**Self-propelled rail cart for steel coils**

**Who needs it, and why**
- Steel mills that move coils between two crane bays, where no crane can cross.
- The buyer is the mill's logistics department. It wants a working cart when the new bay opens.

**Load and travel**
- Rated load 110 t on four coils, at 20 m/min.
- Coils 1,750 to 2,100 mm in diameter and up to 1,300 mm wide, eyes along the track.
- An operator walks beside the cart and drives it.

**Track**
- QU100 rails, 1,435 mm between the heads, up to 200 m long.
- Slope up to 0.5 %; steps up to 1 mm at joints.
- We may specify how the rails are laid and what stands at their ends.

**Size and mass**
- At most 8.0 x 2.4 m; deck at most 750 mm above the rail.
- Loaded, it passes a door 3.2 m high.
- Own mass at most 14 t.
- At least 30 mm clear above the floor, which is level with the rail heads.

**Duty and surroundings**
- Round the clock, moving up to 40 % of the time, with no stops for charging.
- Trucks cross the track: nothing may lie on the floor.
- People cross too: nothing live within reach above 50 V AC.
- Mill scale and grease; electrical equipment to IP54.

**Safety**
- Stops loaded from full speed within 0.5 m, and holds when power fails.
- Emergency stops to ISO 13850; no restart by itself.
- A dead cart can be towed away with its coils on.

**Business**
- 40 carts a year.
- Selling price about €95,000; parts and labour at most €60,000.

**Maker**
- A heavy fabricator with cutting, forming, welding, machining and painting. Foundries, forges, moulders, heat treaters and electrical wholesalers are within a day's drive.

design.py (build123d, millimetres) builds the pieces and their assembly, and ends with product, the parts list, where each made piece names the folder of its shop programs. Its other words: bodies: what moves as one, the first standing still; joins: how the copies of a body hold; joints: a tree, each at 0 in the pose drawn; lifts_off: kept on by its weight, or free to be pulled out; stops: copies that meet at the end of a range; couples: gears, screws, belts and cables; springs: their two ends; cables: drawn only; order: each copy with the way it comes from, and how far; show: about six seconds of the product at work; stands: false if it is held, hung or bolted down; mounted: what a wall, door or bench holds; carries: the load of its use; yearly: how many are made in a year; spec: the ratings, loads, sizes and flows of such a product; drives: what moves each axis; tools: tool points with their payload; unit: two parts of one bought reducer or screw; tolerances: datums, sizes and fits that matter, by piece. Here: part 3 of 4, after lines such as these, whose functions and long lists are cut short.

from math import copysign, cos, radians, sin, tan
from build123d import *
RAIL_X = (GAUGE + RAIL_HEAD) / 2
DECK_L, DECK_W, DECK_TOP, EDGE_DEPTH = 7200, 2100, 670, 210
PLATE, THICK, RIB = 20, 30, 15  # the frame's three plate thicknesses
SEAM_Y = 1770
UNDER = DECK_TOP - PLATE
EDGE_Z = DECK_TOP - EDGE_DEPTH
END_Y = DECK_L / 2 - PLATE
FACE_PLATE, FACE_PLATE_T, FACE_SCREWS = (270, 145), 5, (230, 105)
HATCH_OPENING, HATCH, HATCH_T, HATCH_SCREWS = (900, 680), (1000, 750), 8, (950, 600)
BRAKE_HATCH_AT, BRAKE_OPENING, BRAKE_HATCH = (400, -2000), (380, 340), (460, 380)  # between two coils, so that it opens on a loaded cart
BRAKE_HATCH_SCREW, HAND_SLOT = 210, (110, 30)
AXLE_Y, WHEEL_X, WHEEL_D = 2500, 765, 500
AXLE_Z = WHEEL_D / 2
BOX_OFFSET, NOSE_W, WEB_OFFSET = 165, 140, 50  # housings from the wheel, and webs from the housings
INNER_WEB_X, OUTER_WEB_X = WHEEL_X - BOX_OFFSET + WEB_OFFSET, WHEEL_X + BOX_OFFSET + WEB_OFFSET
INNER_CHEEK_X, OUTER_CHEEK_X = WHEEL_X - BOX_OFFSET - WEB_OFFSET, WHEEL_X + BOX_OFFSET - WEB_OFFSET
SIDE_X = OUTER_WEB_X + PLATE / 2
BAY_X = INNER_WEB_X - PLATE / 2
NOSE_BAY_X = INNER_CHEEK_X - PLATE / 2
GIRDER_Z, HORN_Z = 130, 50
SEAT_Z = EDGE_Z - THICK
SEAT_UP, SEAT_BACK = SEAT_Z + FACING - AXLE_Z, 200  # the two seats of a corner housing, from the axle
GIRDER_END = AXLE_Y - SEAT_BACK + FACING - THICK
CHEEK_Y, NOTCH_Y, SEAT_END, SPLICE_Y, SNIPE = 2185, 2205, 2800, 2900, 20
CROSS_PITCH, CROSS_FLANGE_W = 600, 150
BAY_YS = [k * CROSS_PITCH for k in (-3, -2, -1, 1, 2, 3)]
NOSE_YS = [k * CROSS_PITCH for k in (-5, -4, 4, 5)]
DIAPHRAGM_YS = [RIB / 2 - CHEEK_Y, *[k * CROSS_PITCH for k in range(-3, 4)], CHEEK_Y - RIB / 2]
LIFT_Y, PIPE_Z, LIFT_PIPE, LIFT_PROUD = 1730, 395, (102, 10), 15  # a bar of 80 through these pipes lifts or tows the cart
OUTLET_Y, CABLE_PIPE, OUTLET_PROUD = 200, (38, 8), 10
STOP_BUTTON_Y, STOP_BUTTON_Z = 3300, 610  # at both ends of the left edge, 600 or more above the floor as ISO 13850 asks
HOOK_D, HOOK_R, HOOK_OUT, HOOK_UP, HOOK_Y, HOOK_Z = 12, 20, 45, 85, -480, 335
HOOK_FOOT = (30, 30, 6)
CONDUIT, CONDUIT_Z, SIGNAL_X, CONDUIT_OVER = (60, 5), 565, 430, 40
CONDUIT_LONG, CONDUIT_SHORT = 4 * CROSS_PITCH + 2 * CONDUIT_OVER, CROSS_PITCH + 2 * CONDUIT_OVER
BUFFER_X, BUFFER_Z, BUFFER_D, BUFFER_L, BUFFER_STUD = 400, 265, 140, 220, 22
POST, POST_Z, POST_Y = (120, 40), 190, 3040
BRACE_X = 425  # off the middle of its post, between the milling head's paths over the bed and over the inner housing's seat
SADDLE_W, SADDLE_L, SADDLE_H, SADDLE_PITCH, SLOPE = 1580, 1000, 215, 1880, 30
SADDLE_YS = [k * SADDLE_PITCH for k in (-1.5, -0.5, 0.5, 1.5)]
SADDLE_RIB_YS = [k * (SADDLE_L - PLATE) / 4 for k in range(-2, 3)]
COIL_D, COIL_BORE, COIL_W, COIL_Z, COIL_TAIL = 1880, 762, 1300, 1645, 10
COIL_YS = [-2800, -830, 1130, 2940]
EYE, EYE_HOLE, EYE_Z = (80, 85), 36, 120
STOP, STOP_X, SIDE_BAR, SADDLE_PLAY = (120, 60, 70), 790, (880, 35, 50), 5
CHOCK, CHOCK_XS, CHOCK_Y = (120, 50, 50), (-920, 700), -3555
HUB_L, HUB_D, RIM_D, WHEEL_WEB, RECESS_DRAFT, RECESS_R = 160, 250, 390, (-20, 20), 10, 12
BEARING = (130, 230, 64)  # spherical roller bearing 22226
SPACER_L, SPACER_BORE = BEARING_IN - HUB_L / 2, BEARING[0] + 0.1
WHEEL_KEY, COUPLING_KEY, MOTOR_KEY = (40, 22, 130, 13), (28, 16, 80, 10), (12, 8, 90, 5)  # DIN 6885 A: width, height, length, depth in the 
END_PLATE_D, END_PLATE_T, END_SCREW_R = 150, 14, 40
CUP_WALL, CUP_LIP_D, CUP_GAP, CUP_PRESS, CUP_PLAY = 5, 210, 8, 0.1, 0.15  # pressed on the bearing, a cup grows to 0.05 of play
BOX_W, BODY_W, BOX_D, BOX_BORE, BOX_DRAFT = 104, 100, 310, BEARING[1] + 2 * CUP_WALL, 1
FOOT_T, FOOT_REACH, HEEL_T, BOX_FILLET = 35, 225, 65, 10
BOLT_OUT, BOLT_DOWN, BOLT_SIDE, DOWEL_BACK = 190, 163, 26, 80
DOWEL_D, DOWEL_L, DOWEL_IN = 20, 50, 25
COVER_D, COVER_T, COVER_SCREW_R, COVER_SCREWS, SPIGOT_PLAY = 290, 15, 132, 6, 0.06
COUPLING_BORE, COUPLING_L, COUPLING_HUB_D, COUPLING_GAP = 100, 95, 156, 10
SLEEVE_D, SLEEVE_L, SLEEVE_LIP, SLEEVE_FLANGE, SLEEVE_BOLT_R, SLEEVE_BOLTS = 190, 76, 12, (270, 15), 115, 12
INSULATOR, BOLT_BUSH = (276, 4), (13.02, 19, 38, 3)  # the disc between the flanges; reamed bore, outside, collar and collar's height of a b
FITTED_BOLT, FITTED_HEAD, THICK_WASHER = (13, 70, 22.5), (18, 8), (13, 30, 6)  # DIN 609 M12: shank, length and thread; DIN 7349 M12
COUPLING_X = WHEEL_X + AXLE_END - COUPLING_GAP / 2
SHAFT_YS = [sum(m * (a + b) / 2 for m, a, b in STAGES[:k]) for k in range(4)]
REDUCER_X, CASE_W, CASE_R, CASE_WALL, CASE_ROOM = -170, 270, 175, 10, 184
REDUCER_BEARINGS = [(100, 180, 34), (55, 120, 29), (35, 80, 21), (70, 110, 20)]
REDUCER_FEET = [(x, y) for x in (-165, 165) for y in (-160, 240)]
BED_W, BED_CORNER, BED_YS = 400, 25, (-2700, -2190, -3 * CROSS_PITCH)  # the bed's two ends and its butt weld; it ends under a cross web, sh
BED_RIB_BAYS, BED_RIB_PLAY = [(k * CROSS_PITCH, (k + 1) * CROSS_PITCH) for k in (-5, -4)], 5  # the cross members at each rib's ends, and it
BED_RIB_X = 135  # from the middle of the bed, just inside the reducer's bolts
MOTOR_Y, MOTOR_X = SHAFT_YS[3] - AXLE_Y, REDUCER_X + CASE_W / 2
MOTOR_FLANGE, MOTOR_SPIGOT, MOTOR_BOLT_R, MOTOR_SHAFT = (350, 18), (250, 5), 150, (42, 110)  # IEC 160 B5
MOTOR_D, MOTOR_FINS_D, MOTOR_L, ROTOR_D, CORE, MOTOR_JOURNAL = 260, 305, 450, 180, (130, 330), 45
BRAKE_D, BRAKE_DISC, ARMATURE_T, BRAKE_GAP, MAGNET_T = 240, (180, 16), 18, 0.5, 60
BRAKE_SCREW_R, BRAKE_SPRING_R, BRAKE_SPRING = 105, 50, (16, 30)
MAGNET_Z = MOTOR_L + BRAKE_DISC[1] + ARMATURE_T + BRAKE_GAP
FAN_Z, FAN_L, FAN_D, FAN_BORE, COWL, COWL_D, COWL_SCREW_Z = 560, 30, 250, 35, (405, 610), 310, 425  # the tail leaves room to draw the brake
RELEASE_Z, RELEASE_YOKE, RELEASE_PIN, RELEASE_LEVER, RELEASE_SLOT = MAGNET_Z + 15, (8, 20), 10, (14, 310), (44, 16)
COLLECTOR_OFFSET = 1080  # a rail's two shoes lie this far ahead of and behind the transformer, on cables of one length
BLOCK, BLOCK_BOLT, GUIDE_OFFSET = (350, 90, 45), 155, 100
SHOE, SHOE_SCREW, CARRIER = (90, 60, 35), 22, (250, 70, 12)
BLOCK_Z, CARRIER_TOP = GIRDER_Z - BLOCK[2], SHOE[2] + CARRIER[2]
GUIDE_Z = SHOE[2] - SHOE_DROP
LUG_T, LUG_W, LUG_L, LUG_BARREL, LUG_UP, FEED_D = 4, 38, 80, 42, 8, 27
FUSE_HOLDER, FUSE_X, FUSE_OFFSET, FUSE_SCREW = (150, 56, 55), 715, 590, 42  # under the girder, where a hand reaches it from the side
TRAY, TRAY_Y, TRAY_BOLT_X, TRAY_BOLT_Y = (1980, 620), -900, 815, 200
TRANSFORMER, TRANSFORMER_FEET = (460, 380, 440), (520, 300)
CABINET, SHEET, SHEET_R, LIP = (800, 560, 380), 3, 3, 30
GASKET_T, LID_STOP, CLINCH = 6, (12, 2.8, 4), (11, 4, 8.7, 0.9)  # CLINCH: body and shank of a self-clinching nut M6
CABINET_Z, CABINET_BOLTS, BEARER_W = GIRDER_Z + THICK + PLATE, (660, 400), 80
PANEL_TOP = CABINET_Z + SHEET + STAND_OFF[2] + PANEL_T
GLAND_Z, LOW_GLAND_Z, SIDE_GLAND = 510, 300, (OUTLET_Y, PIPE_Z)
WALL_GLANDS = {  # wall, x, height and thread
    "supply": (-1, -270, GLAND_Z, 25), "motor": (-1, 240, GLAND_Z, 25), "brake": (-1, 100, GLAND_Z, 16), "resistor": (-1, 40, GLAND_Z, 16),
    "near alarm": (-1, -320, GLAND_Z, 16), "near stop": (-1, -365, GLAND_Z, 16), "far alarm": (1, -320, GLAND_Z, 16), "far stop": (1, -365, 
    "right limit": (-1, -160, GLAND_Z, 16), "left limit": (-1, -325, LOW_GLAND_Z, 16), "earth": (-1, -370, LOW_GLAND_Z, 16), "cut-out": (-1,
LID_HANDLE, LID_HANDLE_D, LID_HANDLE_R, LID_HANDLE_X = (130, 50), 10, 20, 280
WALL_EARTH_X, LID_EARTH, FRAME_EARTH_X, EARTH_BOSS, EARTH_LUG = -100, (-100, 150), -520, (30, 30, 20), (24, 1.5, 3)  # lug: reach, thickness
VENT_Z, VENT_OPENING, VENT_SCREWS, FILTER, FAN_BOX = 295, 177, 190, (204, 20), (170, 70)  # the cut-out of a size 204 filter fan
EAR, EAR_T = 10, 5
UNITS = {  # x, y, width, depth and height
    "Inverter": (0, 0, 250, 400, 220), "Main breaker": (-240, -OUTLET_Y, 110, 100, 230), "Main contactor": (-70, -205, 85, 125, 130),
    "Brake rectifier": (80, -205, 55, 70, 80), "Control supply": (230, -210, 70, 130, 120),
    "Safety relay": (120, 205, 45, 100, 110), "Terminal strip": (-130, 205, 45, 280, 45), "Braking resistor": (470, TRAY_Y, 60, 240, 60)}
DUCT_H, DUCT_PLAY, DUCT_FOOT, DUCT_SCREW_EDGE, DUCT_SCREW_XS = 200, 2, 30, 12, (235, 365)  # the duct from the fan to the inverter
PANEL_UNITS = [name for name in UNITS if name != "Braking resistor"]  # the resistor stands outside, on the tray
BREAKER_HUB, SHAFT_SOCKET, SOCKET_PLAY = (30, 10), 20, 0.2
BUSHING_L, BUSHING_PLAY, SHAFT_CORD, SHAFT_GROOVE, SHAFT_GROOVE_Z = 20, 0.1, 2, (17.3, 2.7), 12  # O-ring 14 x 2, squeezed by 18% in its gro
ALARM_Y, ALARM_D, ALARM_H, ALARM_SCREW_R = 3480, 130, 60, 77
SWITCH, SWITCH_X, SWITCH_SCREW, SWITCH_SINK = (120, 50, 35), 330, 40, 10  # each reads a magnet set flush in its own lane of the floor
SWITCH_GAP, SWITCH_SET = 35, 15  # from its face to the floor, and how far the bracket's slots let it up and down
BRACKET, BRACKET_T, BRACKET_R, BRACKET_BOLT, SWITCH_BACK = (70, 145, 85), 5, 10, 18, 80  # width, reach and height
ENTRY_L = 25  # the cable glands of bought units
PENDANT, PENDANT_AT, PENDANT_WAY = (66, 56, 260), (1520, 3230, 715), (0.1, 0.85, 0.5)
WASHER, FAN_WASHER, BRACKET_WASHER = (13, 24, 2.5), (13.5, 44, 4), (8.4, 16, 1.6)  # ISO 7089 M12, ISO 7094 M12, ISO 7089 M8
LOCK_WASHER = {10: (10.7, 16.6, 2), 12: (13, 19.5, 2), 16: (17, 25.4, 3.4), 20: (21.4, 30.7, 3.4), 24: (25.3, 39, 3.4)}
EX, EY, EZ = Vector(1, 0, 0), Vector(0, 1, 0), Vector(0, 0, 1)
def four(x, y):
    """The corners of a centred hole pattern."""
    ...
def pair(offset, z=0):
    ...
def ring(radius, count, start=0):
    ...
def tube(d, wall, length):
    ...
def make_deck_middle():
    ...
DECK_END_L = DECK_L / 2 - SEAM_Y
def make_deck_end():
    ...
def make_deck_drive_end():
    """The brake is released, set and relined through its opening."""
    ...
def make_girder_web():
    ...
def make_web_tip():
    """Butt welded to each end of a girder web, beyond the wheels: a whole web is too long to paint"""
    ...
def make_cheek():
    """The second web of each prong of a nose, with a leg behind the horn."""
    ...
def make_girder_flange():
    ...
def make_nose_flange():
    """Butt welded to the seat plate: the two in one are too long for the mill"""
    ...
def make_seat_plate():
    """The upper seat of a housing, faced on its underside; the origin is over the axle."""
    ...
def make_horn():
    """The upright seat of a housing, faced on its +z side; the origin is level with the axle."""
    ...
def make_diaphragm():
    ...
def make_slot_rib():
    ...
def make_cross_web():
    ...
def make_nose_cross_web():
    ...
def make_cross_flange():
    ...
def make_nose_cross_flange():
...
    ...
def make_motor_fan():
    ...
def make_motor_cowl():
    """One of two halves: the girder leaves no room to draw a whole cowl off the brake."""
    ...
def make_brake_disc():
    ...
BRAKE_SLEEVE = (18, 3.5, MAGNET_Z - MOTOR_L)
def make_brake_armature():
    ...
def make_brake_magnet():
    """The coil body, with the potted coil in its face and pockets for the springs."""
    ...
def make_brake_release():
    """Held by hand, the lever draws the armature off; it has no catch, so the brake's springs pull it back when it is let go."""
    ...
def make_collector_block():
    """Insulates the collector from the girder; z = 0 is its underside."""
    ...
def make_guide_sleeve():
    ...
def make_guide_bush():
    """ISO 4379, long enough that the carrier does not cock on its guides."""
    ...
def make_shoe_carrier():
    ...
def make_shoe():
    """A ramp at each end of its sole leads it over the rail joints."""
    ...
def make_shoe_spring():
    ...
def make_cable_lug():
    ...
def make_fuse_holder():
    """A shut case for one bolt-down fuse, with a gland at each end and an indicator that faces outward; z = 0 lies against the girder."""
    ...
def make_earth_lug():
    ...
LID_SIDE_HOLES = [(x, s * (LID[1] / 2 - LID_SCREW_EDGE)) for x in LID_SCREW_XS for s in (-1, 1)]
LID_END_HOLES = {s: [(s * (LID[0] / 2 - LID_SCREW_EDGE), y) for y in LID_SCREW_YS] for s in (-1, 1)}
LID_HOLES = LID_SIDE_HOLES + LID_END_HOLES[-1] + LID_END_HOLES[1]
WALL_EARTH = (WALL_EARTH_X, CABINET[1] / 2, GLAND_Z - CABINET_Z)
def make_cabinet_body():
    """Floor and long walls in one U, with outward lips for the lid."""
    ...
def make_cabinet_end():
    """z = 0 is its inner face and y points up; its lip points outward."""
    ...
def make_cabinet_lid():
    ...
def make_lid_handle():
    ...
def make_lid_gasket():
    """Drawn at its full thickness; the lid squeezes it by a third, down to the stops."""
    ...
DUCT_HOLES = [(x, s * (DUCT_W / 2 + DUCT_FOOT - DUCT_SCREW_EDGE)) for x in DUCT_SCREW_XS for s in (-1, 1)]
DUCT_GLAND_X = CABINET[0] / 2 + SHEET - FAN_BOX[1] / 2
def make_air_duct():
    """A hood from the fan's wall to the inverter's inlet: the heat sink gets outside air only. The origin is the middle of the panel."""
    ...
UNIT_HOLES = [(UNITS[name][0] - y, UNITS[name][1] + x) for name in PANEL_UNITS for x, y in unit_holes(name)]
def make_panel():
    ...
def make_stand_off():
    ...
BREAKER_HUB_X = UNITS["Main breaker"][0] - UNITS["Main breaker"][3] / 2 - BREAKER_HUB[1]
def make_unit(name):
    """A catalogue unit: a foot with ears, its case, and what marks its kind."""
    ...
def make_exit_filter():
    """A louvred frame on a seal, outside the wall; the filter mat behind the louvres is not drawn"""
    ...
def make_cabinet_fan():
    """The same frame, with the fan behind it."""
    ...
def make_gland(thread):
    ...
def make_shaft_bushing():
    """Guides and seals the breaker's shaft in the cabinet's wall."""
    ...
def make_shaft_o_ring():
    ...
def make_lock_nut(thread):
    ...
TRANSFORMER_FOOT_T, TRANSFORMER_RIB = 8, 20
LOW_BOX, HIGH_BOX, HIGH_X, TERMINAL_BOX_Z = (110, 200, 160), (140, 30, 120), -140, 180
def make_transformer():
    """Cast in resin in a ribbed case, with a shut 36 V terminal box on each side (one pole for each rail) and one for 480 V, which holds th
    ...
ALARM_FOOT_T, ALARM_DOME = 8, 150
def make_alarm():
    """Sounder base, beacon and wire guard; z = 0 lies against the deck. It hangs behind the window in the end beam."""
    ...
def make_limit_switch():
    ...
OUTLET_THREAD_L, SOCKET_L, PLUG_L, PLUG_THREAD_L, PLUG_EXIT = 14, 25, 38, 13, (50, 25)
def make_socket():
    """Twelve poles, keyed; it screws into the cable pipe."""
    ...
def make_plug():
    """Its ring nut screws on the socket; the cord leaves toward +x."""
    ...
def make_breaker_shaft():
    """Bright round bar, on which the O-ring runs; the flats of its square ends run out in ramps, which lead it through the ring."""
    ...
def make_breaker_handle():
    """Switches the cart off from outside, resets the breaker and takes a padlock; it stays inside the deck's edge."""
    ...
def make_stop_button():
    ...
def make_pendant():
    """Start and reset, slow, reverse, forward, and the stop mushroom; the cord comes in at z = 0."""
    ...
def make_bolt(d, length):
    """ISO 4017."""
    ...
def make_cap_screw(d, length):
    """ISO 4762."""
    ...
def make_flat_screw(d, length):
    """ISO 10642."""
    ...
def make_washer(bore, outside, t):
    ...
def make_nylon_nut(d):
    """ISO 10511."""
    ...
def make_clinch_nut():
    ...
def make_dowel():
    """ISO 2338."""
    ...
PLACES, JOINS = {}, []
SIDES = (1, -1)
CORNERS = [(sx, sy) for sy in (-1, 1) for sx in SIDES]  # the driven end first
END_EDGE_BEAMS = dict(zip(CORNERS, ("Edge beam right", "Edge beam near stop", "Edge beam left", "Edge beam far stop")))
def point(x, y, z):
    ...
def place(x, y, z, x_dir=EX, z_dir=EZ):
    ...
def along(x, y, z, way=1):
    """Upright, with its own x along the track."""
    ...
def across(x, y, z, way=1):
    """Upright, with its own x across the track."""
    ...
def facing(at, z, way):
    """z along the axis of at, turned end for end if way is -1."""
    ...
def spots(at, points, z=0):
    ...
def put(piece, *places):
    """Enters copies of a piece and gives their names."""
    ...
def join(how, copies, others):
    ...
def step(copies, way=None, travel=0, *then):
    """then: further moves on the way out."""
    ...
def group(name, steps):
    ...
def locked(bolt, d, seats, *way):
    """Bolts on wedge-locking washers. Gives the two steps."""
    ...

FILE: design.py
def frame_steps():
    """MAG welded upside down on its deck: fillets, and butt welds at the splices of deck, webs, flanges and bed. Beads and bevels are not drawn"""
    steps = []

    def weld(copies, onto, way=-EZ, travel=600):
        join("weld", copies, onto)
        steps.append(step(copies, way, travel))
        return copies

    deck = put("Deck middle", place(0, 0, UNDER + PLATE / 2))
    steps.append(step(deck))
    ends = {sy: weld(put("Deck end" if sy > 0 else "Deck drive end", place(0, sy * (SEAM_Y + DECK_END_L / 2), UNDER + PLATE / 2, sy * EX)), deck, sy * EY, 100) for sy in SIDES}
    decks = deck + ends[1] + ends[-1]

    def deck_at(y):
        return deck if abs(y) < SEAM_Y else ends[1 if y > 0 else -1]

    def web_tip(x, sy, web):
        return weld(put("Web tip", along(x, sy * SPLICE_Y, UNDER, sy)), web + ends[sy])

    inner = {sx: weld(put("Girder web", along(sx * INNER_WEB_X, 0, UNDER, sx)), decks) for sx in SIDES}
    inner_tips = {(sx, sy): web_tip(sx * INNER_WEB_X, sy, inner[sx]) for sx, sy in CORNERS}
    cells = {sx: [weld(put("Diaphragm", across(sx * (INNER_WEB_X + OUTER_WEB_X) / 2, y, UNDER)), inner[sx] + deck_at(y))[0] for y in DIAPHRAGM_YS] for sx in SIDES}
    cross = {y: weld(put("Cross web", across(0, y, UNDER)), inner[1] + inner[-1] + deck_at(y)) for y in BAY_YS}
    weld(put("Motor conduit", place(SIGNAL_X, CONDUIT_OVER - CROSS_PITCH, CONDUIT_Z, EX, -EY)), cross[-CROSS_PITCH] + cross[-2 * CROSS_PITCH], -EY, 3100)
    cheeks = {}
    for sx, sy in CORNERS:
        ribs = [weld(put("Slot rib", across(sx * (INNER_WEB_X + OUTER_CHEEK_X) / 2, y, UNDER)), (inner[sx] if abs(y) < SPLICE_Y else inner_tips[sx, sy]) + ends[sy])[0] for y in NOSE_YS if y * sy > 0]
        cheeks[sx, sy] = [weld(put("Cheek", along(sx * INNER_CHEEK_X, sy * CHEEK_Y, UNDER, sy)), ends[sy]),
                          weld(put("Cheek", along(sx * OUTER_CHEEK_X, sy * CHEEK_Y, UNDER, sy)), ends[sy] + ribs)]
    outer = {sx: weld(put("Girder web", along(sx * OUTER_WEB_X, 0, UNDER, sx)), decks + cells[sx]) for sx in SIDES}
    outer_tips = {(sx, sy): web_tip(sx * OUTER_WEB_X, sy, outer[sx]) for sx, sy in CORNERS}
    walls = {y: inner[1] + inner[-1] for y in BAY_YS} | {y: [cheeks[sx, 1 if y > 0 else -1][0][0] for sx in SIDES] for y in NOSE_YS}
    cross |= {y: weld(put("Nose cross web", across(0, y, UNDER)), walls[y] + deck_at(y)) for y in NOSE_YS}
    for sy in SIDES:
        weld(put("Conduit", place(-SIGNAL_X, sy * (CROSS_PITCH - CONDUIT_OVER), CONDUIT_Z, EX, sy * EY)), cross[sy * CROSS_PITCH] + cross[sy * 5 * CROSS_PITCH], sy * EY, 3100)
    bed_ribs = [weld(put("Bed rib", *[along(REDUCER_X + s * BED_RIB_X, (a + b) / 2, UNDER) for s in SIDES]), ends[-1] + cross[a] + cross[b]) for a, b in BED_RIB_BAYS]
    flanges = {y: weld(put("Cross flange" if y in BAY_YS else "Nose cross flange", place(0, y, EDGE_Z)), cross[y] + walls[y]) for y in cross}
    for pair, (a, b) in zip(bed_ribs, BED_RIB_BAYS):
        join("weld", flanges[a] + flanges[b], pair)
    boss = put("Earth boss", place(FRAME_EARTH_X, -CABINET_BOLTS[1] / 2, CABINET_Z))
    for sy in SIDES:
        bearer = put("Bearer", place(0, sy * CABINET_BOLTS[1] / 2, CABINET_Z - PLATE))
        if sy < 0:
            join("weld", boss, bearer)
            steps.append(group("earthed bearer", [step(bearer), step(boss, EZ, 50)]))
        join("weld", bearer, inner[1] + inner[-1])
        steps.append(step(["@earthed bearer"] if sy < 0 else bearer, -EZ, 600))
    for sx in SIDES:
        for sy in SIDES:
            weld(put("Lifting pipe", along(sx * (BAY_X - LIFT_PROUD), sy * LIFT_Y, PIPE_Z, sx)), inner[sx] + outer[sx], sx * EX, 500)
        weld(put("Cable pipe", along(sx * (BAY_X - OUTLET_PROUD), sx * OUTLET_Y, PIPE_Z, sx)), inner[sx] + outer[sx], sx * EX, 500)
    soles = {sx: weld(put("Girder flange", place(sx * WHEEL_X, 0, GIRDER_Z + THICK / 2, EY, -sx * EZ)), inner[sx] + outer[sx] + [c[0] for sy in SIDES for c in cheeks[sx, sy]]) for sx in SIDES}
    beams = {sy: weld(put("End beam", across(0, sy * (END_Y + PLATE / 2), EDGE_Z, -sy)), ends[sy] + [tips[sx, sy][0] for tips in (inner_tips, outer_tips) for sx in SIDES]) for sy in SIDES}
    for sx, sy in CORNERS:
        for side, web, tip, cheek in zip((-1, 1), (inner[sx], outer[sx]), (inner_tips[sx, sy], outer_tips[sx, sy]), cheeks[sx, sy]):
            x = sx * (WHEEL_X + side * BOX_OFFSET)
            seat = weld(put("Seat plate", place(x, sy * AXLE_Y, SEAT_Z + THICK / 2, sy * EY)), web + cheek)
            weld(put("Nose flange", place(x, sy * (SEAT_END + DECK_L / 2) / 2, SEAT_Z, EY)), seat + web + tip + cheek + beams[sy])
            weld(put("Horn", across(x, sy * (GIRDER_END + THICK / 2), AXLE_Z, -sy)), web + cheek + soles[sx] + seat)
    foot = weld(put("Hook foot", along(SIDE_X, HOOK_Y, HOOK_Z)), outer[1], EX, 200)
    weld(put("Hook", place(SIDE_X + HOOK_FOOT[2], HOOK_Y, HOOK_Z)), foot, EX, 200)
    for sx in SIDES:
        middle = weld(put("Edge beam middle", along(sx * DECK_W / 2, 0, UNDER, -sx)), deck + outer[sx], sx * EX, 200)
        for sy in SIDES:
            edge = weld(put(END_EDGE_BEAMS[sx, sy], along(sx * DECK_W / 2, sy * (SEAM_Y + EDGE_END_L / 2), UNDER, -sx)), ends[sy] + outer[sx] + outer_tips[sx, sy] + beams[sy], sx * EX, 200)
            weld(put("Strap", place(sx * DECK_W / 2, sy * SEAM_Y, DECK_TOP - EDGE_DEPTH / 2, EZ, sx * EX)), middle + edge, sx * EX, 100)
            if sx < 0:
                weld(put("Stop pipe", along(OUTLET_PROUD - NOSE_BAY_X, sy * STOP_BUTTON_Y, STOP_BUTTON_Z, -1)), edge + cheeks[sx, sy][0], -EX, 600)
    bed = weld(put("Bed plate", place(REDUCER_X, -AXLE_Y, SEAT_Z + THICK / 2)), flanges[-4 * CROSS_PITCH] + bed_ribs[0] + bed_ribs[1])
    weld(put("Bed tie", place(REDUCER_X, BED_YS[1], SEAT_Z + THICK / 2)), bed + flanges[-3 * CROSS_PITCH] + bed_ribs[1])
    for sx, sy in CORNERS:
        back = sy * (POST_Y - POST[1] / 2)
        post = weld(put("Buffer post", place(sx * BUFFER_X, back, POST_Z + POST_L / 2, EZ, sy * EY)), flanges[sy * 5 * CROSS_PITCH])
        weld(put("Buffer brace", along(sx * BRACE_X, back, EDGE_Z, -sy)), post + flanges[sy * 5 * CROSS_PITCH] + flanges[sy * 4 * CROSS_PITCH])
    for y in SADDLE_YS:
        stop_y, bar_x = (SADDLE_L + STOP[1]) / 2 + SADDLE_PLAY, (SADDLE_W + SIDE_BAR[1]) / 2 + SADDLE_PLAY
        weld(put("End stop", *[place(sx * STOP_X, y + sy * stop_y, DECK_TOP, sy * EX) for sx, sy in CORNERS]), deck_at(y), EZ, 200)
        weld(put("Side bar", *[place(sx * bar_x, y, DECK_TOP, -sx * EY) for sx in SIDES]), deck_at(y), EZ, 200)
    weld(put("Chock", *[place(x, CHOCK_Y, DECK_TOP) for x in CHOCK_XS]), ends[-1], EZ, 200)
    return steps, deck_at


def saddle_steps(y):
    base = put("Saddle base", place(0, y, DECK_TOP + PLATE / 2))
    steps, pads = [step(base)], []
    for sx in SIDES:
        ribs = put("Saddle rib", *[across(0, y + dy, DECK_TOP, sx) for dy in SADDLE_RIB_YS])
        side = put("Saddle side", along(sx * (SADDLE_W - PLATE) / 2, y, DECK_TOP + SADDLE_H / 2))
        half = place(0, y, DECK_TOP, sx * EX)
        cap, eye = put("Saddle cap", half), put("Saddle eye", across(sx * SADDLE_W / 2, y, DECK_TOP + EYE_Z, sx))
        join("weld", ribs + side, base)
        join("weld", side, ribs + eye)
        join("weld", cap, side + [ribs[0], ribs[-1]])
        steps += [step(ribs, EZ, 300), step(side, sx * EX, 100), step(cap, EZ, 300), step(eye, sx * EX, 100)]
    for sx in SIDES:
        face, out = place(0, y, DECK_TOP, sx * EX) * PAD_FACE.location, Vector(sx * SLOPE_OUT.X, 0, SLOPE_OUT.Z)
        pads += put("Wear pad", face)
        steps += [step(pads[-1:], out, 100), step(put("Pad screw", *spots(face, PAD_HOLES)), out, 100)]
    return steps, base, pads


def cover_steps(at, way, sealed):
    """at: the face of the housing, with z out of it. Gives the steps for a cover and its screws."""
    cover = put("Seal cover" if sealed else "Blind cover", at)
    steps = []
    if sealed:
        liner, seal = put("Seal liner", at), put("Lip seal", facing(at, LINER_END, -1))
        join("press", liner, cover + seal)
        steps = [group(cover[0].lower(), [step(cover), step(liner, way, 50), step(seal, -way, 50)])]
        cover = ["@" + cover[0].lower()]
    return steps + [step(cover, way, 100), step(put("Cover bolt", *spots(at, COVER_HOLES, COVER_T)), way, 60)]


def half_coupling(sx, side, shaft):
    """The half toward the wheel (side 1) or the reducer (-1), pressed on its shaft. Gives its copies."""
    middle = place(sx * COUPLING_X, -AXLE_Y, AXLE_Z, EY, sx * EX)
    hub, flange = put("Coupling hub", facing(middle, side * COUPLING_GAP / 2, side)), facing(middle, side * INSULATOR[1] / 2, side)
    join("press", hub, shaft)
    return hub + put("Coupling sleeve", flange) + put("Coupling bush", *spots(flange, SLEEVE_HOLES, SLEEVE_FLANGE[1]))


def coupling_steps(sx):
    """The insulator goes between the flanges; fitted bolts centre them, and clamp them through thick steel washers."""
    middle, collar = place(sx * COUPLING_X, -AXLE_Y, AXLE_Z, EY, sx * EX), INSULATOR[1] / 2 + SLEEVE_FLANGE[1] + BOLT_BUSH[3]
    steps = [step(put("Coupling insulator", middle), -EZ, 400)]
    for sy in SIDES:
        holes, out = [spot for spot in SLEEVE_HOLES if spot[0] * sy > 0], (sy * 150 * EY, -DECK_TOP * EZ)
        for side, name, travel in ((1, "Coupling bolt", FITTED_BOLT[1] + 2), (-1, "Coupling nut", 30)):
            seats = [facing(middle * Location(spot), side * collar, side) for spot in holes]
            steps += [step(put("Coupling washer", *seats), side * sx * EX, 30, *out), step(put(name, *[facing(seat, THICK_WASHER[2], 1) for seat in seats]), side * sx * EX, travel, *out)]
    return steps

def wheel_set_steps(sx, sy):
    """A wheel on its axle between two housings, of which the outer one locates it. Gives the steps, and the copies that turn."""
    at, driven = place(sx * WHEEL_X, sy * AXLE_Y, AXLE_Z, EY, sx * EX), sy < 0
    shaft, wheel = put("Drive axle" if driven else "Idle axle", at), put("Wheel", at)
    key, spacer = put("Wheel key", at * WHEEL_KEY_SEAT.location), put("Spacer", facing(at, HUB_L / 2, 1))
    join("press", wheel, shaft)
    steps, turning = [step(shaft), step(key, EY, 100), step(wheel, sx * EX, 350), step(spacer, sx * EX, 200)], shaft + wheel + key + spacer
    for side in SIDES:
        out, coupled = side * sx * EX, driven and side < 0
        middle, box_at = facing(at, side * BOX_OFFSET, side), along(sx * (WHEEL_X + side * BOX_OFFSET), sy * AXLE_Y, AXLE_Z, sy)
        box, dowel = put("Housing", box_at), put("Dowel", box_at * Plane((-DOWEL_BACK, SEAT_UP - DOWEL_IN, 0), z_dir=EY).location)
        rings = put("Bearing outer", middle) + put("Bearing inner", middle)
        join("press", dowel, box)
        join("press", rings[1:], shaft)
        locating = [[step(put("Locating ring", facing(middle, s * (BEARING[2] / 2 + CUP_WALL), s)), out, 120)] if side > 0 else [] for s in (-1, 1)]
        cups = [put("Insulating cup", facing(middle, s * BEARING[2] / 2, s)) for s in (-1, 1)]
        join("press", cups[0] + cups[1], rings[:1])
        box_steps = [step(box), step(dowel, EZ, 80), step(put("Grease nipple", box_at * Plane((BOX_D / 2, 0, 0), z_dir=EX).location), sy * EY, 120),
                     *cover_steps(facing(middle, -BOX_W / 2, -1), -out, True), *locating[0],
                     group(rings[0].lower(), [step(rings), step(cups[0], -out, 50), step(cups[1], out, 50)]), step(["@" + rings[0].lower()], out, 120), *locating[1]]
        if coupled:
            box_steps += cover_steps(facing(middle, BOX_W / 2, 1), out, True)
        steps += [group(box[0].lower(), box_steps), step(["@" + box[0].lower()], out, 350)]
        if coupled:
            ends = put("Spacer", facing(middle, BEARING[2] / 2 + SPACER_L, -1)), put("Coupling key", at * AXLE_KEY_SEAT.location)
            half = half_coupling(sx, 1, shaft)
            steps += [step(ends[0], out, 200), step(ends[1], EY, 100), step(half, out, 150)]
            turning += half
        else:
            face = facing(middle, BEARING[2] / 2, 1)
            bolting = locked("End plate bolt", 12, spots(face, ring(END_SCREW_R, 3), END_PLATE_T), out, 80)
            ends = put("End plate", face), bolting[0]["put"] + bolting[1]["put"]
            steps += [step(ends[0], out, 80), *bolting, *cover_steps(facing(middle, BOX_W / 2, 1), out, False)]
        turning += rings[1:] + ends[0] + ends[1]
    return steps, turning


def seat_bolt_steps(sx, sy):
    """Two bolts go up through the foot of each housing, and two through the horn into its heel."""
    xs = [sx * (WHEEL_X + side * BOX_OFFSET) + s * BOLT_SIDE for side in SIDES for s in SIDES]
    steps = []
    for way, y, z in ((-EZ, sy * (AXLE_Y + BOLT_OUT), AXLE_Z + SEAT_UP - FOOT_T), (-sy * EY, sy * GIRDER_END, AXLE_Z - BOLT_DOWN)):
        steps += locked("Seat bolt", 24, [place(x, y, z, EX, way) for x in xs], way, 80)
    return steps


def drive_steps():
    """Reducer, brake motor and the inner halves of the couplings go together on the bench."""
    case, motor = along(REDUCER_X, -AXLE_Y, AXLE_Z), along(MOTOR_X, MOTOR_Y, AXLE_Z)
    shafts = [put(name, case * Location((y, 0, 0))) for name, y in zip(("Reducer output", "Reducer shaft 3", "Reducer shaft 2", "Reducer input"), SHAFT_YS)]
    fixed = put("Reducer case", case) + put("Reducer sump", case)
    for k, s, size in CASE_BEARINGS:
        fixed += put(f"Reducer bearing {REDUCER_BEARINGS[size][0]}", facing(case * Location((SHAFT_YS[k], 0, 0)), s * CASE_ROOM / 2, s))
    keys = put("Coupling key", *[case * seat.location for seat in OUTPUT_KEY_SEATS])
    steps, axle_copies = [step(fixed + sum(shafts, [])), step(keys, EY, 80)], shafts[0] + keys
    for sx in SIDES:
        half = half_coupling(sx, -1, shafts[0])
        steps.append(step(half, sx * EX, 150))
        axle_copies += half
    stator, rotor, key = put("Motor stator", motor), put("Motor rotor", motor), put("Motor key", motor * MOTOR_KEY_SEAT.location)
    disc, fan = put("Brake disc", facing(motor, MOTOR_L, 1)), put("Motor fan", facing(motor, FAN_Z, 1))
    brake = (put("Brake armature", facing(motor, MOTOR_L + BRAKE_DISC[1], 1)) + put("Brake magnet", facing(motor, MAGNET_Z, 1)) + put("Brake release", facing(motor, RELEASE_Z, 1))
             + put("Brake sleeve", *spots(motor, BRAKE_SCREWS, MOTOR_L)) + put("Brake spring", *spots(motor, BRAKE_SPRINGS, MAGNET_Z - BRAKE_GAP)))
    fan_end = put("Fan washer", facing(motor, FAN_Z + FAN_L, 1)) + put("Fan bolt", facing(motor, FAN_Z + FAN_L + FAN_WASHER[2], 1))
    motor_steps = [step(stator + rotor), step(key, EY, 60), step(disc + brake, EX, 200),
                   step(put("Brake screw", *spots(motor, BRAKE_SCREWS, MAGNET_Z + MAGNET_T)), EX, 150), step(fan, EX, 80), step(fan_end[:1], EX, 40), step(fan_end[1:], EX, 40)]
    steps[2:2] = [group("brake motor", motor_steps), step(["@brake motor"], EX, 150), *locked("Motor bolt", 16, spots(motor, MOTOR_BOLTS[:2], MOTOR_FLANGE[1]), EX, 60, 200 * EZ),
                  *locked("Motor bolt", 16, spots(motor, MOTOR_BOLTS[2:], MOTOR_FLANGE[1]), EX, 60, -200 * EZ),
                  *[step(put("Motor cowl", motor * Rotation(0, 0, turn)), way, 320) for turn, way in ((0, EZ), (180, -EZ))],
                  *[step(put("Cowl screw", motor * screw.location), Vector(0, screw.z_dir.X, screw.z_dir.Y), 40) for screw in COWL_SCREWS]]
    return steps, {"driven axle": axle_copies, "shaft 3": shafts[1], "shaft 2": shafts[2], "rotor": shafts[3] + rotor + key + disc + fan + fan_end}


def collector_y(sy):
    return TRAY_Y + sy * COLLECTOR_OFFSET


def collector_steps(sx, sy):
    """Gives the steps, and the copies that ride on the rail."""
    at, lug_x = place(sx * RAIL_X, collector_y(sy), 0, sx * EY), -sx * sy * SHOE_SCREW
    shoe, carrier, bushes = put("Shoe", at), put("Shoe carrier", facing(at, SHOE[2], 1)), put("Guide bush", *spots(at, pair(GUIDE_OFFSET), SHOE[2]))
    join("press", bushes, carrier)
    lug = put("Cable lug", at * Location((lug_x, 0, CARRIER_TOP)))
    screwing = locked("Shoe screw", 10, [at * Location((-lug_x, 0, CARRIER_TOP)), at * Location((lug_x, 0, CARRIER_TOP + LUG_T))], EZ, 60)
    under, washer = facing(at, GUIDE_Z, -1), WASHER[2]
    steps = [step(carrier), step(bushes, EZ, 50), step(shoe, -EZ, 50), step(lug, EZ, 50), *screwing,
             step(put("Guide sleeve", *spots(at, pair(GUIDE_OFFSET), GUIDE_Z)), EZ, 80), step(put("Shoe spring", *spots(at, pair(GUIDE_OFFSET), CARRIER_TOP)), EZ, 80),
             step(put("Collector block", facing(at, BLOCK_Z, 1)), EZ, 50), step(put("Collector washer", *spots(under, pair(GUIDE_OFFSET))), -EZ, 50),
             step(put("Guide bolt", *spots(under, pair(GUIDE_OFFSET), washer)), -EZ, 120)]
    name, under = shoe[0].lower(), facing(at, BLOCK_Z, -1)
    return [group(name, steps), step(["@" + name], -EZ, 200), step(put("Collector washer", *spots(under, pair(BLOCK_BOLT))), -EZ, 150),
            step(put("Block bolt", *spots(under, pair(BLOCK_BOLT), washer)), -EZ, 150)], shoe + carrier + bushes + lug + screwing[0]["put"] + screwing[1]["put"]


def clinch_steps(sheet, seats, way):
    nuts = put("Clinch nut", *seats)
    join("press", nuts, sheet)
    return [step(nuts, way, 20)]


def earth_steps(at, way, *then):
    """A ring lug and its screw, on bare metal."""
    return [step(put("Earth lug", at), way, 30, *then), step(put("Earth screw", facing(at, EARTH_LUG[1], 1)), way, 30, *then)]


def gland_steps(copies, at, out, thread):
    """A fitting goes through the sheet from outside, and takes its lock nut inside."""
    return [step(copies, out, 40), step(put(f"Lock nut M{thread}", facing(at, -SHEET, -1)), -out, 30)]


def cabinet_steps():
    floor = place(0, 0, CABINET_Z)
    body = put("Cabinet body", floor)
    steps, ends = [step(body)], {sx: put("Cabinet end", along(sx * CABINET[0] / 2, 0, CABINET_Z, sx)) for sx in SIDES}
    for sx in SIDES:
        join("weld", ends[sx], body)
        steps.append(step(ends[sx], sx * EX, 50))
    wall, lips = floor * Plane(WALL_EARTH, -EZ, EY).location, facing(floor, CABINET[2] - SHEET, -1)
    steps += clinch_steps(body, spots(lips, LID_SIDE_HOLES), -EZ) + clinch_steps(body, [wall], EY)
    for sx in SIDES:
        steps += clinch_steps(ends[sx], spots(lips, LID_END_HOLES[sx]), -EZ)
    steps += earth_steps(facing(wall, -SHEET, -1), -EY)
    panel = place(0, 0, PANEL_TOP)
    panel_steps = [step(put("Panel", panel)), step([put(name, panel * Location(UNITS[name][:2], 90))[0] for name in PANEL_UNITS], EZ, 250),
                   step(put("Unit screw", *spots(panel, UNIT_HOLES, EAR_T)), EZ, 250)]
    steps += [step(put("Stand-off", *spots(floor, four(*CABINET_BOLTS), SHEET)), EZ, 60), group("panel", panel_steps), step(["@panel"], EZ, 400)]
    for sx, name in zip(SIDES, ("Cabinet fan", "Exit filter")):
        vent, screws = along(sx * (CABINET[0] / 2 + SHEET), 0, VENT_Z, sx), four(VENT_SCREWS, VENT_SCREWS)
        steps += [step(put(name, vent), sx * EX, 100), step(put("Fan screw", *spots(vent, screws, FILTER[1])), sx * EX, 60),
                  step(put("Fan nut", *spots(facing(vent, -SHEET, -1), screws)), -sx * EX, 9, CABINET[2] * EZ)]
    roof, shaft = panel * Location((DUCT_GLAND_X, 0, DUCT_H)), along(-CABINET[0] / 2 - SHEET, -SIDE_GLAND[0], SIDE_GLAND[1], -1)
    steps += [group("duct", [step(put("Air duct", panel)), *gland_steps(put("Gland M16", roof), roof, EZ, 16)]), step(["@duct"], EZ, 400),
              step(put("Unit screw", *spots(panel, DUCT_HOLES, SHEET)), EZ, 250)]
    entries = [(across(x, wall * CABINET[1] / 2, z, -wall), wall * EY, thread) for wall, x, z, thread in WALL_GLANDS.values()]
    for at, out, thread in entries + [(along(CABINET[0] / 2 + SHEET, *SIDE_GLAND), EX, 25)]:
        steps += gland_steps(put(f"Gland M{thread}", at), at, out, thread)
    steps += gland_steps(put("Shaft bushing", shaft) + put("Shaft O-ring", facing(shaft, SHAFT_GROOVE_Z, 1)), shaft, -EX, 25)
    rim, top = facing(floor, CABINET[2], 1), facing(floor, CABINET[2] + LID_STOP[2], 1)
    lid, stud = put("Cabinet lid", top), top * Location(LID_EARTH)
    handles = put("Lid handle", *[top * Location((sx * LID_HANDLE_X, -LID_HANDLE[0] / 2, SHEET), (0, 0, 90)) for sx in SIDES])
    join("weld", handles, lid)
    lid_steps = [step(lid), step(handles, EZ, 50), *clinch_steps(lid, [facing(stud, SHEET, 1)], EZ), *earth_steps(facing(stud, 0, -1), -EZ)]
    return [*earth_steps(place(FRAME_EARTH_X, -CABINET_BOLTS[1] / 2, CABINET_Z + EARTH_BOSS[2], -EY), EZ, -BEARER_W * EY, -DECK_TOP * EZ),
            group("cabinet", steps), step(["@cabinet"], EZ, 600), step(put("Cabinet bolt", *spots(panel, four(*CABINET_BOLTS))), EZ, 100),
            step(put("Lid gasket", rim), EZ, 200), step(put("Lid stop", *spots(rim, LID_HOLES)), EZ, 200),
            group("lid", lid_steps), step(["@lid"], EZ, 200), step(put("Lid screw", *spots(top, LID_HOLES, SHEET)), EZ, 200)]


def bush_steps():
    steps = []
    for name, length in (("Conduit", CONDUIT_LONG), ("Motor conduit", CONDUIT_SHORT)):
        for k, at in enumerate(PLACES[name], 1):
            for end in (facing(at, 0, -1), facing(at, length, 1)):
                bush = put("Conduit bush", end)
                join("press", bush, [f"{name}-{k}"])
                steps.append(step(bush, Plane(end).z_dir, CROSS_FLANGE_W / 2, -DECK_TOP * EZ))
    for k, at in enumerate(PLACES["Cable pipe"], 1):
        end = facing(at, 0, -1)
        bush = put("Pipe bush", end)
        join("press", bush, [f"Cable pipe-{k}"])
        steps.append(step(bush, Plane(end).z_dir, HATCH_OPENING[0] / 3, DECK_TOP * EZ))
    for k, at in enumerate(PLACES["Stop pipe"], 1):
        bush = put("Pipe bush", facing(at, 0, -1))
        join("press", bush, [f"Stop pipe-{k}"])
        steps.append(step(bush, EX, CROSS_FLANGE_W / 2, -DECK_TOP * EZ))
    return steps


def supply_steps():
    """Transformer, braking resistor and limit switches go on the tray."""
    tray, edge = place(0, TRAY_Y, GIRDER_Z - PLATE / 2), TRAY_Y + TRAY[1] / 2
    steps = [step(put("Tray", tray)), step(put("Transformer", place(0, TRAY_Y, GIRDER_Z)), EZ, 100),
             *locked("Transformer bolt", 12, spots(tray, TRANSFORMER_HOLES, PLATE / 2 + TRANSFORMER_FOOT_T), EZ, 50),
             step(put("Braking resistor", place(*UNITS["Braking resistor"][:2], GIRDER_Z)), EZ, 100), step(put("Unit screw", *spots(tray, RESISTOR_HOLES, PLATE / 2 + EAR_T)), EZ, 100)]
    for sx in SIDES:
        switch = place(sx * SWITCH_X, edge - SWITCH_BACK, BRACKET_Z, EY, -EZ)
        seats = spots(across(sx * SWITCH_X, edge + BRACKET_T, GIRDER_Z - PLATE / 2, -1), pair(BRACKET_BOLT))
        steps += [step(put("Switch bracket", place(sx * SWITCH_X, edge, BRACKET_Z)), EY, 200), step(put("Bracket washer", *seats), EY, 50),
                  step(put("Bracket bolt", *[facing(seat, BRACKET_WASHER[2], 1) for seat in seats]), EY, 50),
                  step(put("Limit switch", switch), -EZ, 100), step(put("Switch screw", *spots(switch, pair(SWITCH_SCREW), SWITCH[2] - SWITCH_SINK)), -EZ, 100)]
    return [group("supply", steps), step(["@supply"], -EZ, 700), *locked("Tray bolt", 16, spots(facing(tray, -PLATE / 2, -1), TRAY_BOLTS), -EZ, 80)]


def fitting_steps():
    """Hatches, buffers, face plates, alarms, fuses, the breaker's handle, stop buttons and the pendant's socket."""
    hatch, brake_hatch = place(0, 0, DECK_TOP + HATCH_T), place(*BRAKE_HATCH_AT, DECK_TOP + HATCH_T)
    steps = [step(put("Hatch", hatch), EZ, 100), step(put("Hatch screw", *spots(hatch, four(*HATCH_SCREWS))), EZ, 100),
             step(put("Brake hatch", brake_hatch), EZ, 100), step(put("Hatch screw", *spots(brake_hatch, pair(BRAKE_HATCH_SCREW))), EZ, 100)]
    for sy in SIDES:
        plate, alarm = across(0, sy * DECK_L / 2, EDGE_Z + FACE_PLATE[1] / 2, -sy), place(0, sy * ALARM_Y, UNDER, -sy * EX, -EZ)
        steps += [step(put("Buffer", *[across(sx * BUFFER_X, sy * (POST_Y + POST[1] / 2), BUFFER_Z, -sy) for sx in SIDES]), sy * EY, 100),
                  step(put("Face plate", plate), sy * EY, 50), step(put("Face bolt", *spots(plate, four(*FACE_SCREWS), FACE_PLATE_T)), sy * EY, 50),
                  step(put("Alarm", alarm), -EZ, 300), step(put("Alarm screw", *spots(alarm, ring(ALARM_SCREW_R, 3, 90), ALARM_FOOT_T)), -EZ, 250)]
    for sx, sy in CORNERS:
        holder = place(sx * FUSE_X, TRAY_Y + sy * FUSE_OFFSET, GIRDER_Z, sx * EY, -EZ)
        steps += [step(put("Fuse holder", holder), -EZ, 100), step(put("Holder bolt", *spots(holder, [(0, -FUSE_SCREW), (0, FUSE_SCREW)], EAR_T)), -EZ, 100)]
    outlet = SIDE_X + OUTLET_PROUD
    return steps + [step(put("Breaker shaft", along(BREAKER_HUB_X + SHAFT_SOCKET, -OUTLET_Y, PIPE_Z, -1)), -EX, 800),
                    step(put("Breaker handle", along(-outlet, -OUTLET_Y, PIPE_Z, -1)), -EX, 100),
                    step(put("Stop button", *[along(-DECK_W / 2 - OUTLET_PROUD, sy * STOP_BUTTON_Y, STOP_BUTTON_Z, -1) for sy in SIDES]), -EX, 100),
                    step(put("Socket", along(outlet, OUTLET_Y, PIPE_Z)), EX, 100), step(put("Plug", along(outlet + SOCKET_L - PLUG_THREAD_L, OUTLET_Y, PIPE_Z)), EX, 100)]


rails = put("Rail", *[place(sx * RAIL_X, 0, 0) for sx in SIDES])
welding, deck_under = frame_steps()
cart, turning_sets = [group("frame", welding), step(["@frame"]), *bush_steps()], []
for k, corner in enumerate(CORNERS, 1):
    steps, turning = wheel_set_steps(*corner)
    cart += [group(f"wheel set {k}", steps), step([f"@wheel set {k}"], -EZ, 700), *seat_bolt_steps(*corner)]
    turning_sets.append(turning)
driving, bodies = drive_steps()
coupling = [one for sx in SIDES for one in coupling_steps(sx)]
cart += [group("drive", driving), step(["@drive"], -EZ, 800),
         *locked("Reducer bolt", 20, [place(REDUCER_X + x, y - AXLE_Y, AXLE_Z + SEAT_UP - THICK, EX, -EZ) for x, y in REDUCER_FEET], -EZ, 100), *coupling]
bodies["driven axle"] += turning_sets[0] + turning_sets[1] + [copy for one in coupling for copy in one["put"]]
bodies |= {"idle wheel 1": turning_sets[2], "idle wheel 2": turning_sets[3]}
for k, corner in enumerate(CORNERS, 1):
    steps, bodies[f"shoe {k}"] = collector_steps(*corner)
    cart += steps
cart += cabinet_steps() + supply_steps() + fitting_steps()
order, loading = [step(rails), group("cart", cart), step(["@cart"], EZ, 500)], []
for k, (y, coil_y) in enumerate(zip(SADDLE_YS, COIL_YS), 1):
    steps, base, pads = saddle_steps(y)
    coil = put("Coil", across(0, coil_y, COIL_Z))
    join("rests", base, deck_under(y))
    join("rests", coil, pads)
    order += [group(f"saddle {k}", steps), step([f"@saddle {k}"], EZ, 400)]
    loading += coil
order += [step(put("Pendant", Plane(point(*PENDANT_AT), z_dir=PENDANT_WAY).location), EX, 200), step(loading, EZ, 600)]


def placed(piece, name):
    return [at * piece for at in PLACES[name]]


if __name__ == "__main__":
    assembly = Compound(children=[
        *placed(make_rail(), "Rail"),  # Rail
        *placed(make_deck_middle(), "Deck middle"),  # Deck middle
        *placed(make_deck_end(), "Deck end"),  # Deck end
        *placed(make_deck_drive_end(), "Deck drive end"),  # Deck drive end
        *placed(make_girder_web(), "Girder web"),  # Girder web
        *placed(make_web_tip(), "Web tip"),  # Web tip
        *placed(make_diaphragm(), "Diaphragm"),  # Diaphragm
        *placed(make_cross_web(), "Cross web"),  # Cross web
        *placed(make_conduit(), "Conduit"),  # Conduit
        *placed(make_motor_conduit(), "Motor conduit"),  # Motor conduit
        *placed(make_slot_rib(), "Slot rib"),  # Slot rib
        *placed(make_cheek(), "Cheek"),  # Cheek
        *placed(make_nose_cross_web(), "Nose cross web"),  # Nose cross web
        *placed(make_cross_flange(), "Cross flange"),  # Cross flange
        *placed(make_nose_cross_flange(), "Nose cross flange"),  # Nose cross flange
        *placed(make_earth_boss(), "Earth boss"),  # Earth boss
        *placed(make_bearer(), "Bearer"),  # Bearer
        *placed(make_lifting_pipe(), "Lifting pipe"),  # Lifting pipe
        *placed(make_cable_pipe(), "Cable pipe"),  # Cable pipe
        *placed(make_girder_flange(), "Girder flange"),  # Girder flange
        *placed(make_end_beam(), "End beam"),  # End beam
        *placed(make_seat_plate(), "Seat plate"),  # Seat plate
        *placed(make_nose_flange(), "Nose flange"),  # Nose flange
        *placed(make_horn(), "Horn"),  # Horn
        *placed(make_hook_foot(), "Hook foot"),  # Hook foot
        *placed(make_hook(), "Hook"),  # Hook
        *placed(make_edge_beam_middle(), "Edge beam middle"),  # Edge beam middle
        *placed(make_edge_beam_left(), "Edge beam left"),  # Edge beam left
        *placed(make_strap(), "Strap"),  # Strap
        *placed(make_edge_beam_right(), "Edge beam right"),  # Edge beam right
        *placed(make_edge_beam_near_stop(), "Edge beam near stop"),  # Edge beam near stop
        *placed(make_edge_beam_far_stop(), "Edge beam far stop"),  # Edge beam far stop
        *placed(make_stop_pipe(), "Stop pipe"),  # Stop pipe
        *placed(make_bed_plate(), "Bed plate"),  # Bed plate
        *placed(make_bed_tie(), "Bed tie"),  # Bed tie
        *placed(make_bed_rib(), "Bed rib"),  # Bed rib
        *placed(make_buffer_post(), "Buffer post"),  # Buffer post
        *placed(make_buffer_brace(), "Buffer brace"),  # Buffer brace
        *placed(make_end_stop(), "End stop"),  # End stop
        *placed(make_side_bar(), "Side bar"),  # Side bar
        *placed(make_chock(), "Chock"),  # Chock
        *placed(make_drive_axle(), "Drive axle"),  # Drive axle
        *placed(make_wheel(), "Wheel"),  # Wheel
        *placed(make_key(WHEEL_KEY), "Wheel key"),  # Wheel key
        *placed(make_spacer(), "Spacer"),  # Spacer
        *placed(make_housing(), "Housing"),  # Housing
        *placed(make_dowel(), "Dowel"),  # Dowel
        *placed(make_bearing_outer(), "Bearing outer"),  # Bearing outer
        *placed(make_bearing_inner(), "Bearing inner"),  # Bearing inner
        *placed(make_grease_nipple(), "Grease nipple"),  # Grease nipple
        *placed(make_seal_cover(), "Seal cover"),  # Seal cover
        *placed(make_seal_liner(), "Seal liner"),  # Seal liner
        *placed(make_lip_seal(), "Lip seal"),  # Lip seal
        *placed(make_bolt(10, 30), "Cover bolt"),  # Cover bolt
        *placed(make_insulating_cup(), "Insulating cup"),  # Insulating cup
        *placed(make_locating_ring(), "Locating ring"),  # Locating ring
        *placed(make_washer(*LOCK_WASHER[12]), "Lock washer M12"),  # Lock washer M12
        *placed(make_bolt(12, 35), "End plate bolt"),  # End plate bolt
        *placed(make_end_plate(), "End plate"),  # End plate
        *placed(make_blind_cover(), "Blind cover"),  # Blind cover
        *placed(make_key(COUPLING_KEY), "Coupling key"),  # Coupling key
        *placed(make_idle_axle(), "Idle axle"),  # Idle axle
        *placed(make_reducer_output(), "Reducer output"),  # Reducer output
        *placed(reducer_shaft(1), "Reducer shaft 3"),  # Reducer shaft 3
        *placed(reducer_shaft(2), "Reducer shaft 2"),  # Reducer shaft 2
        *placed(make_reducer_input(), "Reducer input"),  # Reducer input
        *placed(make_reducer_case(), "Reducer case"),  # Reducer case
        *placed(make_reducer_sump(), "Reducer sump"),  # Reducer sump
        *placed(make_reducer_bearing(0), "Reducer bearing 100"),  # Reducer bearing 100
        *placed(make_reducer_bearing(1), "Reducer bearing 55"),  # Reducer bearing 55
        *placed(make_reducer_bearing(2), "Reducer bearing 35"),  # Reducer bearing 35
        *placed(make_reducer_bearing(3), "Reducer bearing 70"),  # Reducer bearing 70
        *placed(make_coupling_hub(), "Coupling hub"),  # Coupling hub
        *placed(make_coupling_sleeve(), "Coupling sleeve"),  # Coupling sleeve
        *placed(make_coupling_bush(), "Coupling bush"),  # Coupling bush
        *placed(make_coupling_insulator(), "Coupling insulator"),  # Coupling insulator
        *placed(make_washer(*THICK_WASHER), "Coupling washer"),  # Coupling washer
        *placed(make_fitted_bolt(), "Coupling bolt"),  # Coupling bolt
        *placed(make_nylon_nut(12), "Coupling nut"),  # Coupling nut
        *placed(make_motor_stator(), "Motor stator"),  # Motor stator
        *placed(make_motor_rotor(), "Motor rotor"),  # Motor rotor
        *placed(make_key(MOTOR_KEY), "Motor key"),  # Motor key
        *placed(make_brake_disc(), "Brake disc"),  # Brake disc
        *placed(make_motor_fan(), "Motor fan"),  # Motor fan
        *placed(make_brake_armature(), "Brake armature"),  # Brake armature
        *placed(make_brake_magnet(), "Brake magnet"),  # Brake magnet
        *placed(make_brake_release(), "Brake release"),  # Brake release
        *placed(tube(*BRAKE_SLEEVE), "Brake sleeve"),  # Brake sleeve
        *placed(tube(BRAKE_SPRING[0], 3, BRAKE_SPRING[1]), "Brake spring"),  # Brake spring
        *placed(make_washer(*FAN_WASHER), "Fan washer"),  # Fan washer
        *placed(make_bolt(12, 20), "Fan bolt"),  # Fan bolt
        *placed(make_cap_screw(10, 110), "Brake screw"),  # Brake screw
        *placed(make_washer(*LOCK_WASHER[16]), "Lock washer M16"),  # Lock washer M16
        *placed(make_bolt(16, 45), "Motor bolt"),  # Motor bolt
        *placed(make_motor_cowl(), "Motor cowl"),  # Motor cowl
        *placed(make_bolt(6, 12), "Cowl screw"),  # Cowl screw
        *placed(make_bush(*CONDUIT), "Conduit bush"),  # Conduit bush
        *placed(make_bush(*CABLE_PIPE), "Pipe bush"),  # Pipe bush
        *placed(make_washer(*LOCK_WASHER[24]), "Lock washer M24"),  # Lock washer M24
        *placed(make_bolt(24, 65), "Seat bolt"),  # Seat bolt
        *placed(make_washer(*LOCK_WASHER[20]), "Lock washer M20"),  # Lock washer M20
        *placed(make_bolt(20, 60), "Reducer bolt"),  # Reducer bolt
        *placed(make_shoe(), "Shoe"),  # Shoe
        *placed(make_shoe_carrier(), "Shoe carrier"),  # Shoe carrier
        *placed(make_guide_bush(), "Guide bush"),  # Guide bush
        *placed(make_cable_lug(), "Cable lug"),  # Cable lug
        *placed(make_washer(*LOCK_WASHER[10]), "Lock washer M10"),  # Lock washer M10
        *placed(make_cap_screw(10, 30), "Shoe screw"),  # Shoe screw
        *placed(make_guide_sleeve(), "Guide sleeve"),  # Guide sleeve
        *placed(make_shoe_spring(), "Shoe spring"),  # Shoe spring
        *placed(make_collector_block(), "Collector block"),  # Collector block
        *placed(make_washer(*WASHER), "Collector washer"),  # Collector washer
        *placed(make_bolt(12, 90), "Guide bolt"),  # Guide bolt
        *placed(make_bolt(12, 70), "Block bolt"),  # Block bolt
        *placed(make_cabinet_body(), "Cabinet body"),  # Cabinet body
        *placed(make_cabinet_end(), "Cabinet end"),  # Cabinet end
        *placed(make_clinch_nut(), "Clinch nut"),  # Clinch nut
        *placed(make_earth_lug(), "Earth lug"),  # Earth lug
        *placed(make_cap_screw(6, 10), "Earth screw"),  # Earth screw
        *placed(make_cabinet_fan(), "Cabinet fan"),  # Cabinet fan
        *placed(make_exit_filter(), "Exit filter"),  # Exit filter
        *placed(make_cap_screw(4, 30), "Fan screw"),  # Fan screw
        *placed(make_nylon_nut(4), "Fan nut"),  # Fan nut
        *placed(make_panel(), "Panel"),  # Panel
        *placed(make_unit("Inverter"), "Inverter"),  # Inverter
        *placed(make_unit("Main breaker"), "Main breaker"),  # Main breaker
        *placed(make_unit("Main contactor"), "Main contactor"),  # Main contactor
        *placed(make_unit("Brake rectifier"), "Brake rectifier"),  # Brake rectifier
        *placed(make_unit("Control supply"), "Control supply"),  # Control supply
        *placed(make_unit("Safety relay"), "Safety relay"),  # Safety relay
        *placed(make_unit("Terminal strip"), "Terminal strip"),  # Terminal strip
        *placed(make_unit("Braking resistor"), "Braking resistor"),  # Braking resistor
        *placed(make_cap_screw(5, 10), "Unit screw"),  # Unit screw
        *placed(make_stand_off(), "Stand-off"),  # Stand-off
        *placed(make_air_duct(), "Air duct"),  # Air duct
        *placed(make_shaft_bushing(), "Shaft bushing"),  # Shaft bushing
        *placed(make_shaft_o_ring(), "Shaft O-ring"),  # Shaft O-ring

        *placed(make_gland(25), "Gland M25"),  # Gland M25
        *placed(make_lock_nut(25), "Lock nut M25"),  # Lock nut M25
        *placed(make_gland(16), "Gland M16"),  # Gland M16
        *placed(make_lock_nut(16), "Lock nut M16"),  # Lock nut M16
        *placed(make_cabinet_lid(), "Cabinet lid"),  # Cabinet lid
        *placed(make_lid_handle(), "Lid handle"),  # Lid handle
        *placed(make_bolt(10, 40), "Cabinet bolt"),  # Cabinet bolt
        *placed(make_lid_gasket(), "Lid gasket"),  # Lid gasket
        *placed(tube(*LID_STOP), "Lid stop"),  # Lid stop
        *placed(make_cap_screw(6, 16), "Lid screw"),  # Lid screw
        *placed(make_tray(), "Tray"),  # Tray
        *placed(make_transformer(), "Transformer"),  # Transformer
        *placed(make_bolt(12, 25), "Transformer bolt"),  # Transformer bolt
        *placed(make_bolt(16, 45), "Tray bolt"),  # Tray bolt
        *placed(make_hatch(), "Hatch"),  # Hatch
        *placed(make_brake_hatch(), "Brake hatch"),  # Brake hatch
        *placed(make_flat_screw(8, 25), "Hatch screw"),  # Hatch screw
        *placed(make_buffer(), "Buffer"),  # Buffer
        *placed(make_face_plate(), "Face plate"),  # Face plate
        *placed(make_bolt(8, 20), "Face bolt"),  # Face bolt
        *placed(make_alarm(), "Alarm"),  # Alarm
        *placed(make_cap_screw(6, 16), "Alarm screw"),  # Alarm screw
        *placed(make_switch_bracket(), "Switch bracket"),  # Switch bracket
        *placed(make_washer(*BRACKET_WASHER), "Bracket washer"),  # Bracket washer
        *placed(make_bolt(8, 20), "Bracket bolt"),  # Bracket bolt
        *placed(make_limit_switch(), "Limit switch"),  # Limit switch
        *placed(make_cap_screw(6, 35), "Switch screw"),  # Switch screw
        *placed(make_fuse_holder(), "Fuse holder"),  # Fuse holder
        *placed(make_bolt(8, 20), "Holder bolt"),  # Holder bolt
        *placed(make_breaker_shaft(), "Breaker shaft"),  # Breaker shaft
        *placed(make_breaker_handle(), "Breaker handle"),  # Breaker handle
        *placed(make_stop_button(), "Stop button"),  # Stop button
        *placed(make_socket(), "Socket"),  # Socket
        *placed(make_plug(), "Plug"),  # Plug
        *placed(make_saddle_base(), "Saddle base"),  # Saddle base
        *placed(make_saddle_rib(), "Saddle rib"),  # Saddle rib
        *placed(make_saddle_side(), "Saddle side"),  # Saddle side
        *placed(make_saddle_cap(), "Saddle cap"),  # Saddle cap
        *placed(make_saddle_eye(), "Saddle eye"),  # Saddle eye
        *placed(make_wear_pad(), "Wear pad"),  # Wear pad
        *placed(make_flat_screw(12, 40), "Pad screw"),  # Pad screw
        *placed(make_coil(), "Coil"),  # Coil
        *placed(make_pendant(), "Pendant"),  # Pendant
    ])


# ---------------------------------------------------------------- Cables

def run(d, finish, *points):
    """Points are (x, y, z, direction), on the frame unless a body's name follows."""
    return {"d": d, "finish": finish, "through": [[p[4] if len(p) > 4 else "frame", point(*p[:3]), list(Vector(p[3]).normalized())] for p in points]}


def terminal(name, dx, dy, way):
    """On top of a panel unit; way is 1 where the cable leaves it and -1 where it arrives."""
    x, y, _, _, h = UNITS[name]
    return (x + dx, y + dy, PANEL_TOP + h, way * EZ)


def link(d, finish, a, b, z):
    """A wire in the cabinet, which arches at height z from one terminal to another."""
    start, end = terminal(*a, 1), terminal(*b, -1)
    way = Vector(end[0] - start[0], end[1] - start[1])
    bend = way.normalized() * min(4 * d, way.length / 2)
    top = [(start[0] + bend.X, start[1] + bend.Y, z, way), (end[0] - bend.X, end[1] - bend.Y, z, way)]
    return run(d, finish, start, (*start[:2], z - bend.length, EZ), *top[:1 + (way.length > 8.5 * d)], (*end[:2], z - bend.length, -EZ), end)


def gland(name):
    """The two points at which a cable passes a wall gland, going out."""
    wall, x, z, _ = WALL_GLANDS[name]
    return [(x, wall * (CABINET[1] / 2 + out), z, wall * EY) for out in (-15, 35)]


def from_strip(dx, dy, *way):
    return [terminal("Terminal strip", dx, dy, 1), *way]


def in_conduit(x, sy, length, dz=0):
    start = CROSS_PITCH - CONDUIT_OVER
    return [(x, sy * y, CONDUIT_Z + dz, sy * EY) for y in (start - 10, start + length + 10)]


def shoe_cables(k, sx, sy):
    """The flexible tail from a shoe to its fuse, and the cable from there to the transformer; both lie in free air."""
    def at(x, offset, z, way):
        return (sx * x, TRAY_Y + sy * offset, z, (sx * way[0], -sy * way[1], way[2]))

    lug, ends, level = COLLECTOR_OFFSET - SHOE_SCREW, FUSE_HOLDER[0] / 2 + ENTRY_L, GIRDER_Z - FUSE_HOLDER[2] / 2
    return [run(FEED_D, "black rubber", (*at(RAIL_X - LUG_L, lug, CARRIER_TOP + LUG_UP, (-1, 0, 0)), f"shoe {k}"), at(560, lug - 100, 72, (-0.2, 1, 0.15)), at(FUSE_X, FUSE_OFFSET + ends, level, (0, 1, 0))),
            run(FEED_D, "black rubber", at(FUSE_X, FUSE_OFFSET - ends, level, (0, 1, 0)), at(640, 360, 100, (-1, 0.6, 0)), at(390, 335, 180, (-1, 0.35, 1)),
                at((TRANSFORMER[0] + LOW_BOX[0]) / 2, LOW_BOX[1] / 2 + ENTRY_L, GIRDER_Z + TERMINAL_BOX_Z, (0, 1, 0)))]


def switch_entry(sx):
    return (sx * SWITCH_X, TRAY_Y + TRAY[1] / 2 - SWITCH_BACK + SWITCH[0] / 2 + ENTRY_L, SWITCH_GAP + SWITCH[2] / 2, -EY)


def end_cables(sy, end):
    """To the alarm and the stop button at one end, side by side in one conduit."""
    pipe_end = OUTLET_PROUD + DECK_W / 2 - OUTLET_THREAD_L
    alarm, stop = gland(f"{end} alarm"), gland(f"{end} stop")
    return [run(8, "grey plastic", *from_strip(-80, sy * 12, (alarm[0][0] + 30, 190 + sy * 25, 450, (-0.4, 0.2 * sy, 1))), *alarm, *in_conduit(10 - SIGNAL_X, sy, CONDUIT_LONG),
                (5 - ALARM_D / 2 - ENTRY_L, sy * ALARM_Y, UNDER - ALARM_H / 2, EX)),
            run(8, "grey plastic", *from_strip(-100, sy * 12, (stop[0][0] + 30, 190 + sy * 25, 440, (-0.5, 0.2 * sy, 1))), *stop, *in_conduit(-10 - SIGNAL_X, sy, CONDUIT_LONG),
                (2 * OUTLET_PROUD - NOSE_BAY_X, sy * STOP_BUTTON_Y, STOP_BUTTON_Z, -EX), (-pipe_end, sy * STOP_BUTTON_Y, STOP_BUTTON_Z, -EX))]


def earth_wire(*points):
    return run(7, "green plastic", *points)
